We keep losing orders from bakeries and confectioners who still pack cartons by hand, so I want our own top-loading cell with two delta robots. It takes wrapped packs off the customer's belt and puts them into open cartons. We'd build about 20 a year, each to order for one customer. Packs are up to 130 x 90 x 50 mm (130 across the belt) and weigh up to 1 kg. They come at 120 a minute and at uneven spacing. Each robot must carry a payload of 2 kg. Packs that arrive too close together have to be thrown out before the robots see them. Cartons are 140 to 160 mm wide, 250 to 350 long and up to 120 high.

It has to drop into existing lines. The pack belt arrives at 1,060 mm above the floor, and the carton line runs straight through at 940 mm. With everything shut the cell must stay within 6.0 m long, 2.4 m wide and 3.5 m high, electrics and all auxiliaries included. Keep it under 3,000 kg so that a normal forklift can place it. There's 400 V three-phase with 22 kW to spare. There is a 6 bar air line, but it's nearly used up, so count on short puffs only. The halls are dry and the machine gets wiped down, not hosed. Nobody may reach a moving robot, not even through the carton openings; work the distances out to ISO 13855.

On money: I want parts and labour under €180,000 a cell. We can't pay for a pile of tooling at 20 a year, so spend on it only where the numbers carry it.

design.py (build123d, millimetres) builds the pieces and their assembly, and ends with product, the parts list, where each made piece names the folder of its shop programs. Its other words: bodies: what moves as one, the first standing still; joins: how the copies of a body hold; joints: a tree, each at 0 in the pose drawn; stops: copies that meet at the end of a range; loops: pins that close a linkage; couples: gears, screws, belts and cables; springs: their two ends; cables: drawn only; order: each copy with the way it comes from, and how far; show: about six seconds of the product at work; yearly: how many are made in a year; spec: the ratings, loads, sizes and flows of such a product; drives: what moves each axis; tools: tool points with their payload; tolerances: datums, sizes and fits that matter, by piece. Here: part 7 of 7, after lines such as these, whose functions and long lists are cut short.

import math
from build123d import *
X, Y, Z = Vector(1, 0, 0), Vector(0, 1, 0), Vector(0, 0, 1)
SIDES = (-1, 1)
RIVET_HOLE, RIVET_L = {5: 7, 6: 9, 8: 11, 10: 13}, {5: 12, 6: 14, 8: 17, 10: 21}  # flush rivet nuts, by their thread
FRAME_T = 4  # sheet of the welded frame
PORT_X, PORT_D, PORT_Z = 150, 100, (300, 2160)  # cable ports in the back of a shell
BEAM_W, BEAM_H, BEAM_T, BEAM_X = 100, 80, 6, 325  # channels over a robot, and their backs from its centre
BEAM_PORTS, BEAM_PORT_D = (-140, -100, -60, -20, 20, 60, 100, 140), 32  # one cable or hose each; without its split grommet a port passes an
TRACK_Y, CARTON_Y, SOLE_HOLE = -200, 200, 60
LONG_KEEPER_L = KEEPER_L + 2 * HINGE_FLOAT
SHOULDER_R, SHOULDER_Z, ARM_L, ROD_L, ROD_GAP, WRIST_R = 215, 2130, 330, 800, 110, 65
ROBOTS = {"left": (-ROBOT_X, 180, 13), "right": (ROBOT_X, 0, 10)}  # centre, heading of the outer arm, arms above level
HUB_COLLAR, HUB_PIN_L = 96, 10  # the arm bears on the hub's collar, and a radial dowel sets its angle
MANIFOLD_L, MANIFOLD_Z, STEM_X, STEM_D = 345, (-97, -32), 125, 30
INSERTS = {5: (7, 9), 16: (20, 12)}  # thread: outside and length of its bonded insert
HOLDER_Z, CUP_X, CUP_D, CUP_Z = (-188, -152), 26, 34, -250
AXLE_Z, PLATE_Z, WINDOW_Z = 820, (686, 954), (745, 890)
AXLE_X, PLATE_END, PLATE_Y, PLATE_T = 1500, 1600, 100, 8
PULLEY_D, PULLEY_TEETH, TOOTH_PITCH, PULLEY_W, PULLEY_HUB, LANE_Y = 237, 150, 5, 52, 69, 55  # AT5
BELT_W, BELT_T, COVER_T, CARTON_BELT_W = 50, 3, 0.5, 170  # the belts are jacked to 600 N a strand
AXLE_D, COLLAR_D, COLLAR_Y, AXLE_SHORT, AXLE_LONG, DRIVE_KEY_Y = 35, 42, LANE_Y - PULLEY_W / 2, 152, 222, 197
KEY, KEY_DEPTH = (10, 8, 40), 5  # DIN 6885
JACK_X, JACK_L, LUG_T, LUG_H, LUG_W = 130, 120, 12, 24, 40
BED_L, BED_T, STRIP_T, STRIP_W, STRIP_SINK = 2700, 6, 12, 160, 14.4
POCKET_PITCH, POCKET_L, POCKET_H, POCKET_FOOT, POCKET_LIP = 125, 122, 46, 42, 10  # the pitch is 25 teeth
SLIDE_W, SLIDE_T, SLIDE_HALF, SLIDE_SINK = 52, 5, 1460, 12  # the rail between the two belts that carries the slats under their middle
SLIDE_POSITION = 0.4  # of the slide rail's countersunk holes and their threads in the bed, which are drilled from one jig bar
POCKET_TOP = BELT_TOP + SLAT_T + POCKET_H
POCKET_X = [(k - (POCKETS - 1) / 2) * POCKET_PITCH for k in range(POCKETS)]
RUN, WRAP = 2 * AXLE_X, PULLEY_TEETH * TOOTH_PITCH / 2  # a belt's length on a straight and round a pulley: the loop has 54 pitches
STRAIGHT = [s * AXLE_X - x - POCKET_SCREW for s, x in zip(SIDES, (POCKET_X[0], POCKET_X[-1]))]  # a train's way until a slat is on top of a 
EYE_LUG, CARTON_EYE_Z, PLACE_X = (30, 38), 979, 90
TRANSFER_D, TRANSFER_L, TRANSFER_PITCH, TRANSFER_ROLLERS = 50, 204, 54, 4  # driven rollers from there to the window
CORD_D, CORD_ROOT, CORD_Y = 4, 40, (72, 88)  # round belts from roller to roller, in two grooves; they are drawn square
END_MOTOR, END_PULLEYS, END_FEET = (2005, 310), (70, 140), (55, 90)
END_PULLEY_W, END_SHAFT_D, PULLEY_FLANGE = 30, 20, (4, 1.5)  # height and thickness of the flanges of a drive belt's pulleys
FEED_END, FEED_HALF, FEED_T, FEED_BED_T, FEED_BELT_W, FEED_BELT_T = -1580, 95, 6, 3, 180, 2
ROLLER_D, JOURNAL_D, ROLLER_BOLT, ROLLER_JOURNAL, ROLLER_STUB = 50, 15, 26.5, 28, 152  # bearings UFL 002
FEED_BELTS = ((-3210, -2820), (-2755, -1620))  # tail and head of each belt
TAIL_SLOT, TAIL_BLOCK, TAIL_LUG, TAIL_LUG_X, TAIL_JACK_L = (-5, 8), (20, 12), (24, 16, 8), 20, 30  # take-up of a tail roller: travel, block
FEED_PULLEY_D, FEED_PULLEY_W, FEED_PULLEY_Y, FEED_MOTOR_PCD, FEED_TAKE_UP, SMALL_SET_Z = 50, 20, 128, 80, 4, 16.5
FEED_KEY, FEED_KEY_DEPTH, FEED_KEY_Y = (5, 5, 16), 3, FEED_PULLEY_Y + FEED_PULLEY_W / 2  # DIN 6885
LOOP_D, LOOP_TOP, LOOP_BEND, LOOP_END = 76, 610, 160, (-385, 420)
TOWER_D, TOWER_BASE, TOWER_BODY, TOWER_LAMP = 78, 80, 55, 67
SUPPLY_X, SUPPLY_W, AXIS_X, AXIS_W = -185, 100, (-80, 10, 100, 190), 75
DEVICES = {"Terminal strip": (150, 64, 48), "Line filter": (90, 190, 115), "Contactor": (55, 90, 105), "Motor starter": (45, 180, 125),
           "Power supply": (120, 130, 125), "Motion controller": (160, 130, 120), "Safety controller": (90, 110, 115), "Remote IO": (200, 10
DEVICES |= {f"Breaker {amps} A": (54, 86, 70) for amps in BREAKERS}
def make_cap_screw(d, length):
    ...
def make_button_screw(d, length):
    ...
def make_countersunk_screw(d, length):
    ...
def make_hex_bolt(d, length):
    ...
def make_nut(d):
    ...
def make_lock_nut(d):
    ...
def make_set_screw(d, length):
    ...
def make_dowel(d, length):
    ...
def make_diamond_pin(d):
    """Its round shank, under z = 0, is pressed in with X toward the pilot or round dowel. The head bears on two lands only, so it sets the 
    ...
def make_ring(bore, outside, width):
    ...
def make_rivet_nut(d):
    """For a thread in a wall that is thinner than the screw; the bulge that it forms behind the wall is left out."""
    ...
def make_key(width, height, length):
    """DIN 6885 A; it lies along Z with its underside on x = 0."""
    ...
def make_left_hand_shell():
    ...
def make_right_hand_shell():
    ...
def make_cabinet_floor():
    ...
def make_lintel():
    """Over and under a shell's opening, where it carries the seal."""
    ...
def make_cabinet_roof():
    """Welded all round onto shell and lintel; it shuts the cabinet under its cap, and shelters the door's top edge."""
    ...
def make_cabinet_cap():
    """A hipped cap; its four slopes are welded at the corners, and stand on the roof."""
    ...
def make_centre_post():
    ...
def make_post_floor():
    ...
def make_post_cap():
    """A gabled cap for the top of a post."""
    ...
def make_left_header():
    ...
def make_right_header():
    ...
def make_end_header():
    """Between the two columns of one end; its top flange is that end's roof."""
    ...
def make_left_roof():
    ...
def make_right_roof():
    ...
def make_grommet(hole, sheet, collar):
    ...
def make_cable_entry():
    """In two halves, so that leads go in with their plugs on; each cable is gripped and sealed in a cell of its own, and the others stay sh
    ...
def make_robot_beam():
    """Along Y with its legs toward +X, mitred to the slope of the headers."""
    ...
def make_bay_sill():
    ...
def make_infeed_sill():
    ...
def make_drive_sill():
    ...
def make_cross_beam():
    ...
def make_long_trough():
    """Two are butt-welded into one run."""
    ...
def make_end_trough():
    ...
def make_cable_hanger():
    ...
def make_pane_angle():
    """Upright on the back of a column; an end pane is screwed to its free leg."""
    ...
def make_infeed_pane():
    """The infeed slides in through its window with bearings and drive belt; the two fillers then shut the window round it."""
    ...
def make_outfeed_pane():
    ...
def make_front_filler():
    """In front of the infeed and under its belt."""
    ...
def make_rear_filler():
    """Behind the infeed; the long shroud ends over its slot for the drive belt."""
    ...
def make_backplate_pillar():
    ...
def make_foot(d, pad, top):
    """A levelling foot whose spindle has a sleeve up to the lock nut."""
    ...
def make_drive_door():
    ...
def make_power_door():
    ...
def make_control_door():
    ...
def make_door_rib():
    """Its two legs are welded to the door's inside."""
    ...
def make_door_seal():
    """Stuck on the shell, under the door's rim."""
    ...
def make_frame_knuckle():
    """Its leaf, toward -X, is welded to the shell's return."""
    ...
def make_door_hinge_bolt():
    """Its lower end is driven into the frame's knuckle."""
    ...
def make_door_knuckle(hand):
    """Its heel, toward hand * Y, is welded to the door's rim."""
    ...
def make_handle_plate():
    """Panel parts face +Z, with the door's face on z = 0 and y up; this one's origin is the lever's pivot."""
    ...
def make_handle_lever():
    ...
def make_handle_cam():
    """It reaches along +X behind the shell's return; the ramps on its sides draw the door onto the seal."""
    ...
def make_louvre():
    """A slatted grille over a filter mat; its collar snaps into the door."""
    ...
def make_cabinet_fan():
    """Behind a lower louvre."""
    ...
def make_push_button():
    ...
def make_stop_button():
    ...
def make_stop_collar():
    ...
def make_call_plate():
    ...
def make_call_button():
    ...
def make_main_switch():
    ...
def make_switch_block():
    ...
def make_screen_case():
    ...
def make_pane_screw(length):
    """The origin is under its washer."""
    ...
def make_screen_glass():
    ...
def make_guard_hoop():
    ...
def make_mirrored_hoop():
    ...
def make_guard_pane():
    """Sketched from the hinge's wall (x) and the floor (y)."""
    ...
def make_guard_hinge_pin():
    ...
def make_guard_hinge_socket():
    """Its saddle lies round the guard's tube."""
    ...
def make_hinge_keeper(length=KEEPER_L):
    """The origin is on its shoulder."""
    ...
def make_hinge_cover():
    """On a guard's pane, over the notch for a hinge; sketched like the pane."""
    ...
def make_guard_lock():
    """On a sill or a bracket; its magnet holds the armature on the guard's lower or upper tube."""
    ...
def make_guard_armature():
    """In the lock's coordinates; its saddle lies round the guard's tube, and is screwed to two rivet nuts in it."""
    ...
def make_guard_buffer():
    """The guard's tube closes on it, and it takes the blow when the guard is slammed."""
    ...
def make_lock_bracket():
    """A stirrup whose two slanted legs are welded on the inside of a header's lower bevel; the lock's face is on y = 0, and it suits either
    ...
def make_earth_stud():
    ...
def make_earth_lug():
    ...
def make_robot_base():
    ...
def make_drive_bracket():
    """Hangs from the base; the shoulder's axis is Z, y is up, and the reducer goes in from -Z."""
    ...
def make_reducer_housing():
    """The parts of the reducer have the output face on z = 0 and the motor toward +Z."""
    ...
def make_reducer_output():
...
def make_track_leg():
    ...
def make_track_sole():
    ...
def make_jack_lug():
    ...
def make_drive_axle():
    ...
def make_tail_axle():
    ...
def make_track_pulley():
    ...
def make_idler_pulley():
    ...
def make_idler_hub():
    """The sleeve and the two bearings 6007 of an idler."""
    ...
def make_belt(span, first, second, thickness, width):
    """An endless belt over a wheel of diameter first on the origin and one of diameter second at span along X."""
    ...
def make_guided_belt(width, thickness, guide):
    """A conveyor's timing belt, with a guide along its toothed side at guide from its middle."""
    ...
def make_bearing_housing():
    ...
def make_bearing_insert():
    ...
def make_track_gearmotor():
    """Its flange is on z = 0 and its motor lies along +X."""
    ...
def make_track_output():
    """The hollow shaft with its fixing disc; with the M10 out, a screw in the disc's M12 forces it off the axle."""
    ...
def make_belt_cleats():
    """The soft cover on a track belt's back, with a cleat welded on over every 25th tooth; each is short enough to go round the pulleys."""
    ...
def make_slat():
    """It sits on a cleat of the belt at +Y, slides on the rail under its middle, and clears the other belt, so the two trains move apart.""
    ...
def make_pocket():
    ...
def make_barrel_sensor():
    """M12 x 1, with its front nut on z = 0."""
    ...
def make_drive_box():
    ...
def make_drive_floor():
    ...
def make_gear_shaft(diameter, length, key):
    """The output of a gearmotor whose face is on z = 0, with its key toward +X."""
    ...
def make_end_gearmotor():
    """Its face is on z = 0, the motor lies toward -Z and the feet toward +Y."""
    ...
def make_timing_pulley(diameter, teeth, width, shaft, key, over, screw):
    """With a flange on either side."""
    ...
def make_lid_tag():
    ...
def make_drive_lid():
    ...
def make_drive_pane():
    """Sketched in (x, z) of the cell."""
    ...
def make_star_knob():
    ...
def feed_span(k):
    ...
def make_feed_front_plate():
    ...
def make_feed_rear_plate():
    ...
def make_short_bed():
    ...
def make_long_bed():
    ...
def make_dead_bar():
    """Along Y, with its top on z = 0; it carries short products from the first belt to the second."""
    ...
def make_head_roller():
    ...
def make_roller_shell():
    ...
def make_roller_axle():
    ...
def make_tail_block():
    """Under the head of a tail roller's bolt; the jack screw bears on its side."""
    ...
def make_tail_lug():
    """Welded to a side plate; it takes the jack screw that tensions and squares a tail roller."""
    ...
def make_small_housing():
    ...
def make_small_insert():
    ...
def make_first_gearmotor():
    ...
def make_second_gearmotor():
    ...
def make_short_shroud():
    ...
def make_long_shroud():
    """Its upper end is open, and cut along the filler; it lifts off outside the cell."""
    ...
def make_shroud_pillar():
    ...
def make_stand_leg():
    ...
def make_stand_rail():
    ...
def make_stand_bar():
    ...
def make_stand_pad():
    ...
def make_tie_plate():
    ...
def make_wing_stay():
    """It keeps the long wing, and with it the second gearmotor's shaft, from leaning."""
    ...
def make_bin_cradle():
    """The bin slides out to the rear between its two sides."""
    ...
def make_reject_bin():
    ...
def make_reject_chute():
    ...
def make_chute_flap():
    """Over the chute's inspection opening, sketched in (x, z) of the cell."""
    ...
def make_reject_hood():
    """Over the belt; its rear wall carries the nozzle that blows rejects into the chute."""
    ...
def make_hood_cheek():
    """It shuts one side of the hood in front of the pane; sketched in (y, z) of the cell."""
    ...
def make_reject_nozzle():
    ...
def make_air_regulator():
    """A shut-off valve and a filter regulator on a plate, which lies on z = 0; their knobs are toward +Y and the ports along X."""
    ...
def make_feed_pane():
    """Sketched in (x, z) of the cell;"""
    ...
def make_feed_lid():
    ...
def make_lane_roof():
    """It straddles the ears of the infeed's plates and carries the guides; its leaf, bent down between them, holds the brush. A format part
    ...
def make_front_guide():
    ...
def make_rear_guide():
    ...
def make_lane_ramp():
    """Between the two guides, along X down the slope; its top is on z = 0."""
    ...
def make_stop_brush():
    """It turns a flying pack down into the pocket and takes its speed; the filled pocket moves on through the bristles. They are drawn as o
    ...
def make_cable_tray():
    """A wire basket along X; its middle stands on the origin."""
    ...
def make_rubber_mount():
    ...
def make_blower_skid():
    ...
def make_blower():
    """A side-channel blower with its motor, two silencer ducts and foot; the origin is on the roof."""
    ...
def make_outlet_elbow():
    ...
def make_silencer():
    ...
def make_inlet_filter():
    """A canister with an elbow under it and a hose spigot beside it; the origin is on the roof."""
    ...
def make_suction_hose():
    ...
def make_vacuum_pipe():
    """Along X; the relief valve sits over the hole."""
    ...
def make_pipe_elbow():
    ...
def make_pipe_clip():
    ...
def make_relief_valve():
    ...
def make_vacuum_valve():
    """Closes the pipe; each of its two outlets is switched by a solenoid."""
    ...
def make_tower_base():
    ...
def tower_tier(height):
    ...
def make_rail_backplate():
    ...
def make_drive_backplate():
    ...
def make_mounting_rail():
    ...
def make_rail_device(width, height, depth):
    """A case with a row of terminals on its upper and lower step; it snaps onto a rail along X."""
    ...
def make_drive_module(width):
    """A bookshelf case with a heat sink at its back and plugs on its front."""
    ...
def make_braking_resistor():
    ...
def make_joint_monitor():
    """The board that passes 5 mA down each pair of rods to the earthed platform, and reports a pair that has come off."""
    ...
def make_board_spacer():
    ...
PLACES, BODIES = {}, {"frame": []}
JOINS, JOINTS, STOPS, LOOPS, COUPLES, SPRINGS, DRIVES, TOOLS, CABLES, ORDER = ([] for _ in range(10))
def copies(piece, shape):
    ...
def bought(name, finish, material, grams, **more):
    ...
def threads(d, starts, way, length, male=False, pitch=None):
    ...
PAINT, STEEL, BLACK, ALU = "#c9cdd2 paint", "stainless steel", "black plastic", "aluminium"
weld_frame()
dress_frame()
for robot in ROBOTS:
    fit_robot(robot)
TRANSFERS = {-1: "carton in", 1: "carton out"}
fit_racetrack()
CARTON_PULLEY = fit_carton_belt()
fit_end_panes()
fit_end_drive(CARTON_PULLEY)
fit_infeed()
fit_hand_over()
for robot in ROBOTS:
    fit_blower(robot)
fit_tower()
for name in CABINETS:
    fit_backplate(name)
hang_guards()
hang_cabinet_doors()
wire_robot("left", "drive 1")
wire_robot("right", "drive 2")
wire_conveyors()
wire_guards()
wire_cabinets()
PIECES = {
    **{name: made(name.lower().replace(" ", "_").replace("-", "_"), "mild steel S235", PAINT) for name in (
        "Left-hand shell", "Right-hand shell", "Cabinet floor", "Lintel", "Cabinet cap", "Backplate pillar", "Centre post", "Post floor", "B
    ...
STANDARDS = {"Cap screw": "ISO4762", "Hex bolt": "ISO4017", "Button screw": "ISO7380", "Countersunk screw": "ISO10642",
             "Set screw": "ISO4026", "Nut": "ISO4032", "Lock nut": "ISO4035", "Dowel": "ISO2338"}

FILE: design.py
PIECES |= {f"Rivet nut M{d}": bought(f"flush rivet nut M{d}", STEEL, "stainless steel 304", round(0.0062 * (hole ** 2 - d ** 2) * RIVET_L[d], 1), threads=threads(d, [(0, 0, 0)], Z, RIVET_L[d]))
           for d, hole in RIVET_HOLE.items() if f"Rivet nut M{d}" in PLACES}
PIECES |= {name: {"bought": f"{STANDARDS[kind]} {size}", "finish": STEEL, "material": "stainless steel 304"}
           for name in PLACES for kind, _, size in [name.rpartition(" ")] if kind in STANDARDS}
# The screws between arm and reducer are class 12.9, at 15.5 Nm: 6 x 15 kN x 0.15 on the 63 circle carry 425 Nm by friction, against a peak of 240
PIECES["Cap screw M6x20"] = bought("socket cap screw ISO 4762 M6 x 20, class 12.9, zinc flake", "zinc steel", "alloy steel 42CrMo4", 6.5, threads=threads(6, [(0, 0, 0)], -Z, 20, male=True))
PIECES["Diamond pin 8"] = bought("hardened locating pin 8 x 22, shank m6, diamond head f7", STEEL, "stainless steel 420", 6.7)
PIECES["Diamond pin 6"] = bought("hardened locating pin 6 x 14, shank m6, diamond head f7", "steel", "bearing steel 100Cr6", 2.5)
PIECES["Diamond pin 5"] = bought("hardened locating pin 5 x 14, shank m6, diamond head f7", STEEL, "stainless steel 420", 1.8)


def pose(robot, x, y, z, turn=0):
    """The joint values that bring a robot's cups to x from its centre, y and z."""
    _, outer, up = ROBOTS[robot]
    values = {f"{robot} rotation": turn}
    for k in range(3):
        wrist = Vector(x, y, z - CUP_Z).rotate(Axis.Z, -outer - 120 * k) + Vector(WRIST_R - SHOULDER_R, 0, -SHOULDER_Z)
        span = math.hypot(wrist.X, wrist.Z)
        rise = math.atan2(wrist.Z, wrist.X) + math.acos((ARM_L ** 2 + wrist.length ** 2 - ROD_L ** 2) / (2 * ARM_L * span))
        values[f"{robot} shoulder {k + 1}"] = round(up - math.degrees(rise), 1)
    return values


def cycle(robot):
    """It picks two products, turns them along the carton lane, and lets the two heads go one after the other."""
    centre = ROBOTS[robot][0]
    x = min((at + STRAIGHT[1] % POCKET_PITCH + 10 - centre for at in POCKET_X), key=abs)  # over the level ribs of the nearest pocket
    pick = [(x, TRACK_Y, POCKET_TOP + rise) for rise in (170, 12, 170)]
    return pick + [(PLACE_X, CARTON_Y + s * STEM_X, POCKET_TOP + rise, 90) for s in SIDES for rise in (190, 25, 190)]


# A train steps on from the infeed while no gripper is in it
PITCHES = {"A": (0, 0, 0, 1, 2, 2, 2, 3, 4, 5), "B": (0, 0, 1, 1, 2, 2, 3, 3, 4, 5)}
SHOW = [{"move": {**pose("left", *cycle("left")[k % 9]), **pose("right", *cycle("right")[(k + 5) % 9]),
                  **{f"axle {letter}": (STRAIGHT[0] + steps[k] * POCKET_PITCH) * 180 / WRAP for letter, steps in PITCHES.items()},
                  "carton head": 20 * (k + 1), **{f"{name} 1": 97 * (k + 1) for name in TRANSFERS.values()}, "feed 1 head": 300 * (k + 1), "feed 2 head": 450 * (k + 1)}, "seconds": 0.6} for k in range(10)]

if __name__ == "__main__":
    assembly = Compound(children=[
        *copies("Left-hand shell", make_left_hand_shell()),  # Left-hand shell
        *copies("Cabinet floor", make_cabinet_floor()),  # Cabinet floor
        *copies("Lintel", make_lintel()),  # Lintel
        *copies("Earth stud", make_earth_stud()),  # Earth stud
        *copies("Cabinet cap", make_cabinet_cap()),  # Cabinet cap
        *copies("Backplate pillar", make_backplate_pillar()),  # Backplate pillar
        *copies("Frame knuckle", make_frame_knuckle()),  # Frame knuckle
        *copies("Right-hand shell", make_right_hand_shell()),  # Right-hand shell
        *copies("Centre post", make_centre_post()),  # Centre post
        *copies("Post floor", make_post_floor()),  # Post floor
        *copies("Bay sill", make_bay_sill()),  # Bay sill
        *copies("Cross beam", make_cross_beam()),  # Cross beam
        *copies("Infeed sill", make_infeed_sill()),  # Infeed sill
        *copies("End header", make_end_header()),  # End header
        *copies("Pane angle", make_pane_angle()),  # Pane angle
        *copies("Drive sill", make_drive_sill()),  # Drive sill
        *copies("Left header", make_left_header()),  # Left header
        *copies("Right header", make_right_header()),  # Right header
        *copies("Robot beam", make_robot_beam()),  # Robot beam
        *copies("Left roof", make_left_roof()),  # Left roof
        *copies("Weld nut", make_nut(12)),  # Weld nut
        *copies("Right roof", make_right_roof()),  # Right roof
        *copies("Guard hinge pin", make_guard_hinge_pin()),  # Guard hinge pin
        *copies("Beam grommet", make_grommet(BEAM_PORT_D, BEAM_T, 2)),  # Beam grommet
        *copies("Rivet nut M10", make_rivet_nut(10)),  # Rivet nut M10
        *copies("Rivet nut M8", make_rivet_nut(8)),  # Rivet nut M8
        *copies("Post cap", make_post_cap()),  # Post cap
        *copies("Lock nut M20", make_lock_nut(20)),  # Lock nut M20
        *copies("Frame foot", make_foot(20, 130, 178)),  # Frame foot
        *copies("Robot base", make_robot_base()),  # Robot base
        *copies("Drive bracket", make_drive_bracket()),  # Drive bracket
        *copies("Reducer housing", make_reducer_housing()),  # Reducer housing
        *copies("Reducer output", make_reducer_output()),  # Reducer output
        *copies("Reducer input", make_reducer_input()),  # Reducer input
        *copies("Motor case", make_motor_case()),  # Motor case
        *copies("Motor stator", make_motor_stator()),  # Motor stator
        *copies("Motor rotor", make_motor_rotor()),  # Motor rotor
        *copies("Motor brake", make_motor_brake()),  # Motor brake
        *copies("Motor encoder", make_motor_encoder()),  # Motor encoder
        *copies("Motor cover", make_motor_cover()),  # Motor cover
        *copies("Dowel 8x24", make_dowel(8, 24)),  # Dowel 8x24
        *copies("Diamond pin 8", make_diamond_pin(8)),  # Diamond pin 8
        *copies("Cap screw M5x20", make_cap_screw(5, 20)),  # Cap screw M5x20
        *copies("Cap screw M8x25", make_cap_screw(8, 25)),  # Cap screw M8x25
        *copies("Cap screw M5x16", make_cap_screw(5, 16)),  # Cap screw M5x16
        *copies("Upper arm", make_upper_arm()),  # Upper arm
        *copies("Arm hub", make_arm_hub()),  # Arm hub
        *copies("Elbow bar", make_elbow_bar()),  # Elbow bar
        *copies("Hub cap", make_hub_cap()),  # Hub cap
        *copies("Diamond pin 6", make_diamond_pin(6)),  # Diamond pin 6
        *copies("Ball stud", make_ball_stud()),  # Ball stud
        *copies("Cap screw M6x20", make_cap_screw(6, 20)),  # Cap screw M6x20
        *copies("Rod tube", make_rod_tube()),  # Rod tube
        *copies("Hose clip", make_hose_clip()),  # Hose clip
        *copies("Rod socket", make_rod_socket()),  # Rod socket
        *copies("Socket liner", make_socket_liner()),  # Socket liner
        *copies("Snap ring", make_snap_ring()),  # Snap ring
        *copies("Spring pin", make_spring_pin()),  # Spring pin
        *copies("Rod spring", make_rod_spring()),  # Rod spring
        *copies("Cap screw M10x35", make_cap_screw(10, 35)),  # Cap screw M10x35
        *copies("Platform", make_platform()),  # Platform
        *copies("Wrist motor", make_wrist_motor()),  # Wrist motor
        *copies("Wrist shaft", make_wrist_shaft()),  # Wrist shaft
        *copies("Diamond pin 5", make_diamond_pin(5)),  # Diamond pin 5
        *copies("Tool coupling", make_tool_coupling()),  # Tool coupling
        *copies("Cap screw M4x12", make_cap_screw(4, 12)),  # Cap screw M4x12
        *copies("Cap screw M4x16", make_cap_screw(4, 16)),  # Cap screw M4x16
        *copies("Hose guide", make_hose_guide()),  # Hose guide
        *copies("Root saddle", make_root_saddle()),  # Root saddle
        *copies("Tip saddle", make_tip_saddle()),  # Tip saddle
        *copies("Bundle holder", make_bundle_holder()),  # Bundle holder
        *copies("Lead clip", make_lead_clip()),  # Lead clip
        *copies("Dowel 6x10", make_dowel(6, HUB_PIN_L)),  # Dowel 6x10
        *copies("Lead terminal", make_lead_terminal()),  # Lead terminal
        *copies("Contact pin", make_contact_pin()),  # Contact pin
        *copies("Cap screw M5x35", make_cap_screw(5, 35)),  # Cap screw M5x35
        *copies("Manifold", make_manifold()),  # Manifold
        *copies("Dust trap", make_dust_trap()),  # Dust trap
        *copies("Trap gasket", make_trap_gasket()),  # Trap gasket
        *copies("Cup holder", make_cup_holder()),  # Cup holder
        *copies("Hose elbow", make_hose_elbow()),  # Hose elbow
        *copies("Suction cup", make_suction_cup()),  # Suction cup
        *copies("Insert M16", make_ring(16, *INSERTS[16])),  # Insert M16
        *copies("Insert M5", make_ring(5, *INSERTS[5])),  # Insert M5
        *copies("Cap screw M12x45", make_cap_screw(12, 45)),  # Cap screw M12x45
        *copies("Track plate", make_track_plate()),  # Track plate
        *copies("Track bed", make_track_bed()),  # Track bed
        *copies("Wear strip", make_wear_strip()),  # Wear strip
        *copies("Track sole", make_track_sole()),  # Track sole
        *copies("Track leg", make_track_leg()),  # Track leg
        *copies("Jack lug", make_jack_lug()),  # Jack lug
        *copies("Guide lip", make_guide_lip()),  # Guide lip
        *copies("Slide rail", make_slide_rail()),  # Slide rail
        *copies("Countersunk screw M5x25", make_countersunk_screw(5, 25)),  # Countersunk screw M5x25
        *copies("Countersunk screw M6x20", make_countersunk_screw(6, 20)),  # Countersunk screw M6x20
        *copies("Drive axle", make_drive_axle()),  # Drive axle
        *copies("Axle key", make_key(*KEY)),  # Axle key
        *copies("Track pulley", make_track_pulley()),  # Track pulley
        *copies("Set screw M6x8", make_set_screw(6, 8)),  # Set screw M6x8
        *copies("Idler hub", make_idler_hub()),  # Idler hub
        *copies("Idler pulley", make_idler_pulley()),  # Idler pulley
        *copies("Track gearmotor", make_track_gearmotor()),  # Track gearmotor
        *copies("Track output", make_track_output()),  # Track output
        *copies("Hex bolt M12x40", make_hex_bolt(12, 40)),  # Hex bolt M12x40
        *copies("Nut M12", make_nut(12)),  # Nut M12
        *copies("Bearing housing", make_bearing_housing()),  # Bearing housing
        *copies("Bearing insert", make_bearing_insert()),  # Bearing insert
        *copies("Nut M10", make_nut(10)),  # Nut M10
        *copies("Hex bolt M10x120", make_hex_bolt(10, JACK_L)),  # Hex bolt M10x120
        *copies("Track belt", make_guided_belt(BELT_W, BELT_T - COVER_T, 0)),  # Track belt
        *copies("Belt cleats", make_belt_cleats()),  # Belt cleats
        *copies("Slat", make_slat()),  # Slat
        *copies("Home magnet", make_dowel(6, 20)),  # Home magnet
        *copies("Pocket", make_pocket()),  # Pocket
        *copies("Button screw M4x12", make_button_screw(4, 12)),  # Button screw M4x12
        *copies("Home sensor", make_barrel_sensor()),  # Home sensor
        *copies("Hex bolt M10x25", make_hex_bolt(10, 25)),  # Hex bolt M10x25
        *copies("Tail axle", make_tail_axle()),  # Tail axle
        *copies("Carton belt", make_guided_belt(CARTON_BELT_W, BELT_T, LANE_Y)),  # Carton belt
        *copies("Carton rail", make_carton_rail()),  # Carton rail
        *copies("Rail arm", make_rail_arm()),  # Rail arm
        *copies("Photocell lug", make_photocell_lug()),  # Photocell lug
        *copies("Carton tunnel", make_carton_tunnel()),  # Carton tunnel
        *copies("Tunnel wall", make_tunnel_wall()),  # Tunnel wall
        *copies("Tunnel floor", make_tunnel_floor()),  # Tunnel floor
        *copies("Light curtain", make_light_curtain()),  # Light curtain
        *copies("Muting sensor", make_barrel_sensor()),  # Muting sensor
        *copies("Motor roller axle", make_transfer_axle(motor=True)),  # Motor roller axle
        *copies("Motor roller shell", make_transfer_shell()),  # Motor roller shell
        *copies("Transfer axle", make_transfer_axle()),  # Transfer axle
        *copies("Transfer shell", make_transfer_shell()),  # Transfer shell
        *copies("Round belt", make_belt(TRANSFER_PITCH, CORD_ROOT, CORD_ROOT, CORD_D, CORD_D)),  # Round belt
        *copies("Hex bolt M8x16", make_hex_bolt(8, 16)),  # Hex bolt M8x16
        *copies("Large pulley", make_timing_pulley(END_PULLEYS[1], 56, END_PULLEY_W, AXLE_D, KEY[0], 3.3, 6)),  # Large pulley
        *copies("Infeed pane", make_infeed_pane()),  # Infeed pane
        *copies("Pane screw", make_pane_screw(14)),  # Pane screw
        *copies("Outfeed pane", make_outfeed_pane()),  # Outfeed pane
        *copies("Drive box", make_drive_box()),  # Drive box
        *copies("Drive floor", make_drive_floor()),  # Drive floor
        *copies("End gearmotor", make_end_gearmotor()),  # End gearmotor
        *copies("End shaft", make_gear_shaft(END_SHAFT_D, 40, 6)),  # End shaft
        *copies("Small pulley", make_timing_pulley(END_PULLEYS[0], 28, END_PULLEY_W, END_SHAFT_D, 6, 2.3, 6)),  # Small pulley
        *copies("End belt", make_belt(math.dist(END_MOTOR, (AXLE_X, AXLE_Z)), *END_PULLEYS, 2.5, 25)),  # End belt
        *copies("Hex bolt M8x20", make_hex_bolt(8, 20)),  # Hex bolt M8x20
        *copies("Drive pane", make_drive_pane()),  # Drive pane
        *copies("Rivet nut M6", make_rivet_nut(6)),  # Rivet nut M6
        *copies("Long pane screw", make_pane_screw(20)),  # Long pane screw
        *copies("Drive lid", make_drive_lid()),  # Drive lid
        *copies("Star knob", make_star_knob()),  # Star knob
        *copies("Stand bar", make_stand_bar()),  # Stand bar
        *copies("Stand leg", make_stand_leg()),  # Stand leg
        *copies("Stand pad", make_stand_pad()),  # Stand pad
        *copies("Stand rail", make_stand_rail()),  # Stand rail
        *copies("Bin cradle", make_bin_cradle()),  # Bin cradle
        *copies("Cable tray", make_cable_tray()),  # Cable tray
        *copies("Tie plate", make_tie_plate()),  # Tie plate
        *copies("Feed front plate", make_feed_front_plate()),  # Feed front plate
        *copies("Feed rear plate", make_feed_rear_plate()),  # Feed rear plate
        *copies("Short bed", make_short_bed()),  # Short bed
        *copies("Long bed", make_long_bed()),  # Long bed
        *copies("Reject chute", make_reject_chute()),  # Reject chute
        *copies("Lock nut M16", make_lock_nut(16)),  # Lock nut M16
        *copies("Stand foot", make_foot(16, 110, 150)),  # Stand foot
        *copies("Head roller", make_head_roller()),  # Head roller
        *copies("Small housing", make_small_housing()),  # Small housing
        *copies("Small insert", make_small_insert()),  # Small insert
        *copies("Cap screw M6x12", make_cap_screw(6, 12)),  # Cap screw M6x12
        *copies("Set screw M4x4", make_set_screw(4, 4)),  # Set screw M4x4
        *copies("Roller axle", make_roller_axle()),  # Roller axle
        *copies("Roller shell", make_roller_shell()),  # Roller shell
        *copies("Short band", make_belt(FEED_BELTS[0][1] - FEED_BELTS[0][0], ROLLER_D, ROLLER_D, FEED_BELT_T, FEED_BELT_W)),  # Short band
        *copies("First gearmotor", make_first_gearmotor()),  # First gearmotor
        *copies("First output", make_gear_shaft(JOURNAL_D, 55, 5)),  # First output
        *copies("Feed pulley", make_timing_pulley(FEED_PULLEY_D, 32, FEED_PULLEY_W, JOURNAL_D, 5, 2.3, 4)),  # Feed pulley
        *copies("Short drive belt", make_belt(feed_span(0), FEED_PULLEY_D, FEED_PULLEY_D, 2, 15)),  # Short drive belt
        *copies("Shroud pillar", make_shroud_pillar()),  # Shroud pillar
        *copies("Short shroud", make_short_shroud()),  # Short shroud
        *copies("Roller key", make_key(*FEED_KEY)),  # Roller key
        *copies("Cap screw M6x16", make_cap_screw(6, 16)),  # Cap screw M6x16
        *copies("Button screw M6x12", make_button_screw(6, 12)),  # Button screw M6x12
        *copies("Long band", make_belt(FEED_BELTS[1][1] - FEED_BELTS[1][0], ROLLER_D, ROLLER_D, FEED_BELT_T, FEED_BELT_W)),  # Long band
        *copies("Second gearmotor", make_second_gearmotor()),  # Second gearmotor
        *copies("Second output", make_gear_shaft(JOURNAL_D, 55, 5)),  # Second output
        *copies("Long drive belt", make_belt(feed_span(1), FEED_PULLEY_D, FEED_PULLEY_D, 2, 15)),  # Long drive belt
        *copies("Long shroud", make_long_shroud()),  # Long shroud
        *copies("Reject hood", make_reject_hood()),  # Reject hood
        *copies("Reject nozzle", make_reject_nozzle()),  # Reject nozzle
        *copies("Nozzle nut", make_lock_nut(12)),  # Nozzle nut
        *copies("Button screw M6x10", make_button_screw(6, 10)),  # Button screw M6x10
        *copies("Photocell", make_barrel_sensor()),  # Photocell
        *copies("Chute flap", make_chute_flap()),  # Chute flap
        *copies("Feed pane", make_feed_pane()),  # Feed pane
        *copies("Feed lid", make_feed_lid()),  # Feed lid
        *copies("Tail lug", make_tail_lug()),  # Tail lug
        *copies("Tail block", make_tail_block()),  # Tail block
        *copies("Hex bolt M8x30", make_hex_bolt(8, 30)),  # Hex bolt M8x30
        *copies("Hex bolt M6x30", make_hex_bolt(6, TAIL_JACK_L)),  # Hex bolt M6x30
        *copies("Lane roof", make_lane_roof()),  # Lane roof
        *copies("Front guide", make_front_guide()),  # Front guide
        *copies("Rear guide", make_rear_guide()),  # Rear guide
        *copies("Lane ramp", make_lane_ramp()),  # Lane ramp
        *copies("Stop brush", make_stop_brush()),  # Stop brush
        *copies("Air regulator", make_air_regulator()),  # Air regulator
        *copies("Reject bin", make_reject_bin()),  # Reject bin
        *copies("Rubber mount", make_rubber_mount()),  # Rubber mount
        *copies("Blower skid", make_blower_skid()),  # Blower skid
        *copies("Pipe clip", make_pipe_clip()),  # Pipe clip
        *copies("Blower", make_blower()),  # Blower
        *copies("Outlet elbow", make_outlet_elbow()),  # Outlet elbow
        *copies("Inlet filter", make_inlet_filter()),  # Inlet filter
        *copies("Silencer", make_silencer()),  # Silencer
        *copies("Vacuum pipe", make_vacuum_pipe()),  # Vacuum pipe
        *copies("Relief valve", make_relief_valve()),  # Relief valve
        *copies("Vacuum valve", make_vacuum_valve()),  # Vacuum valve
        *copies("Pipe elbow", make_pipe_elbow()),  # Pipe elbow
        *copies("Suction hose", make_suction_hose()),  # Suction hose

        *copies("Grommet", make_grommet(PORT_D, FRAME_T, 6)),  # Grommet
        *copies("Hose clamp", make_ring(LOOP_D - 0.6, LOOP_D + 1, 12)),  # Hose clamp
        *copies("Hex bolt M10x20", make_hex_bolt(10, 20)),  # Hex bolt M10x20
        *copies("Hex bolt M10x16", make_hex_bolt(10, 16)),  # Hex bolt M10x16
        *copies("Tower base", make_tower_base()),  # Tower base
        *copies("Tower body", tower_tier(TOWER_BODY)),  # Tower body
        *copies("Green lamp", tower_tier(TOWER_LAMP)),  # Green lamp
        *copies("Amber lamp", tower_tier(TOWER_LAMP)),  # Amber lamp
        *copies("Red lamp", tower_tier(TOWER_LAMP)),  # Red lamp
        *copies("Ring nut", make_ring(22, 30, 6)),  # Ring nut
        *copies("Mounting rail", make_mounting_rail()),  # Mounting rail
        *copies("Drive backplate", make_drive_backplate()),  # Drive backplate
        *copies("Rivet nut M5", make_rivet_nut(5)),  # Rivet nut M5
        *copies("Button screw M5x12", make_button_screw(5, 12)),  # Button screw M5x12
        *copies("Earth lug", make_earth_lug()),  # Earth lug
        *copies("Terminal strip", make_rail_device(*DEVICES["Terminal strip"])),  # Terminal strip
        *copies("Remote IO", make_rail_device(*DEVICES["Remote IO"])),  # Remote IO
        *copies("Supply module", make_drive_module(SUPPLY_W)),  # Supply module
        *copies("Axis module", make_drive_module(AXIS_W)),  # Axis module
        *copies("Braking resistor", make_braking_resistor()),  # Braking resistor
        *copies("Board spacer", make_board_spacer()),  # Board spacer
        *copies("Joint monitor", make_joint_monitor()),  # Joint monitor
        *copies("Cap screw M3x6", make_cap_screw(3, 6)),  # Cap screw M3x6
        *copies("Nut M6", make_nut(6)),  # Nut M6
        *copies("Rail backplate", make_rail_backplate()),  # Rail backplate
        *copies("Safety controller", make_rail_device(*DEVICES["Safety controller"])),  # Safety controller
        *copies("Motion controller", make_rail_device(*DEVICES["Motion controller"])),  # Motion controller
        *copies("Breaker 40 A", make_rail_device(*DEVICES["Breaker 40 A"])),  # Breaker 40 A
        *copies("Line filter", make_rail_device(*DEVICES["Line filter"])),  # Line filter
        *copies("Breaker 6 A", make_rail_device(*DEVICES["Breaker 6 A"])),  # Breaker 6 A
        *copies("Contactor", make_rail_device(*DEVICES["Contactor"])),  # Contactor
        *copies("Power supply", make_rail_device(*DEVICES["Power supply"])),  # Power supply
        *copies("Breaker 16 A", make_rail_device(*DEVICES["Breaker 16 A"])),  # Breaker 16 A
        *copies("Motor starter", make_rail_device(*DEVICES["Motor starter"])),  # Motor starter
        *copies("Call plate", make_call_plate()),  # Call plate
        *copies("Call button", make_call_button()),  # Call button
        *copies("Guard lock", make_guard_lock()),  # Guard lock
        *copies("Guard hoop", make_guard_hoop()),  # Guard hoop
        *copies("Mirrored hoop", make_mirrored_hoop()),  # Mirrored hoop
        *copies("Lock bracket", make_lock_bracket()),  # Lock bracket
        *copies("Guard buffer", make_guard_buffer()),  # Guard buffer
        *copies("Button screw M5x16", make_button_screw(5, 16)),  # Button screw M5x16
        *copies("Guard hinge socket", make_guard_hinge_socket()),  # Guard hinge socket
        *copies("Guard pane", make_guard_pane()),  # Guard pane
        *copies("Guard armature", make_guard_armature()),  # Guard armature
        *copies("Drive door", make_drive_door()),  # Drive door
        *copies("Door seal", make_door_seal()),  # Door seal
        *copies("Left-hand knuckle", make_door_knuckle(1)),  # Left-hand knuckle
        *copies("Door hinge bolt", make_door_hinge_bolt()),  # Door hinge bolt
        *copies("Louvre", make_louvre()),  # Louvre
        *copies("Cabinet fan", make_cabinet_fan()),  # Cabinet fan
        *copies("Handle plate", make_handle_plate()),  # Handle plate
        *copies("Handle lever", make_handle_lever()),  # Handle lever
        *copies("Handle cam", make_handle_cam()),  # Handle cam
        *copies("Handle nut", make_ring(18, 24, 6)),  # Handle nut
        *copies("Button screw M5x10", make_button_screw(5, 10)),  # Button screw M5x10
        *copies("Stop button", make_stop_button()),  # Stop button
        *copies("Stop collar", make_stop_collar()),  # Stop collar
        *copies("Control door", make_control_door()),  # Control door
        *copies("Right-hand knuckle", make_door_knuckle(-1)),  # Right-hand knuckle
        *copies("Push button", make_push_button()),  # Push button
        *copies("Screen case", make_screen_case()),  # Screen case
        *copies("Screen glass", make_screen_glass()),  # Screen glass
        *copies("Power door", make_power_door()),  # Power door
        *copies("Main switch", make_main_switch()),  # Main switch
        *copies("Cabinet roof", make_cabinet_roof()),  # Cabinet roof
        *copies("Cable entry", make_cable_entry()),  # Cable entry
        *copies("Door rib", make_door_rib()),  # Door rib
        *copies("Hinge keeper", make_hinge_keeper()),  # Hinge keeper
        *copies("Long hinge keeper", make_hinge_keeper(LONG_KEEPER_L)),  # Long hinge keeper
        *copies("Hinge cover", make_hinge_cover()),  # Hinge cover
        *copies("Lid switch", make_barrel_sensor()),  # Lid switch
        *copies("Sensor nut", make_lock_nut(12)),  # Sensor nut
        *copies("Lid tag", make_lid_tag()),  # Lid tag
        *copies("Front filler", make_front_filler()),  # Front filler
        *copies("Rear filler", make_rear_filler()),  # Rear filler
        *copies("Dead bar", make_dead_bar()),  # Dead bar
        *copies("Button screw M4x16", make_button_screw(4, 16)),  # Button screw M4x16
        *copies("Hood cheek", make_hood_cheek()),  # Hood cheek
        *copies("Wing stay", make_wing_stay()),  # Wing stay
        *copies("Long trough", make_long_trough()),  # Long trough
        *copies("End trough", make_end_trough()),  # End trough
        *copies("Cable hanger", make_cable_hanger()),  # Cable hanger
        *copies("Switch block", make_switch_block()),  # Switch block
    ])

product = {
    "name": "Twin delta top-loading cell",
    "yearly": 20,
    "pieces": PIECES,
    "bodies": BODIES,
    "joins": JOINS,
    "joints": JOINTS,
    "stops": STOPS,
    "loops": LOOPS,
    "couples": COUPLES,
    "springs": SPRINGS,
    "drives": DRIVES,
    "tools": TOOLS,
    "cables": CABLES,
    "order": ORDER,
    "show": SHOW,
    "tolerances": {piece: {"features": [{"at": [x, y, -thickness + 1], "position": SLIDE_POSITION} for x, y, _ in SLIDE_SCREWS]}
                   for piece, thickness in (("Slide rail", SLIDE_T), ("Track bed", BED_T))},
    "spec": {"grams": 2500000,
             "size": [5360, 2120, 3180], "volts": 400, "watts": 22000},
}
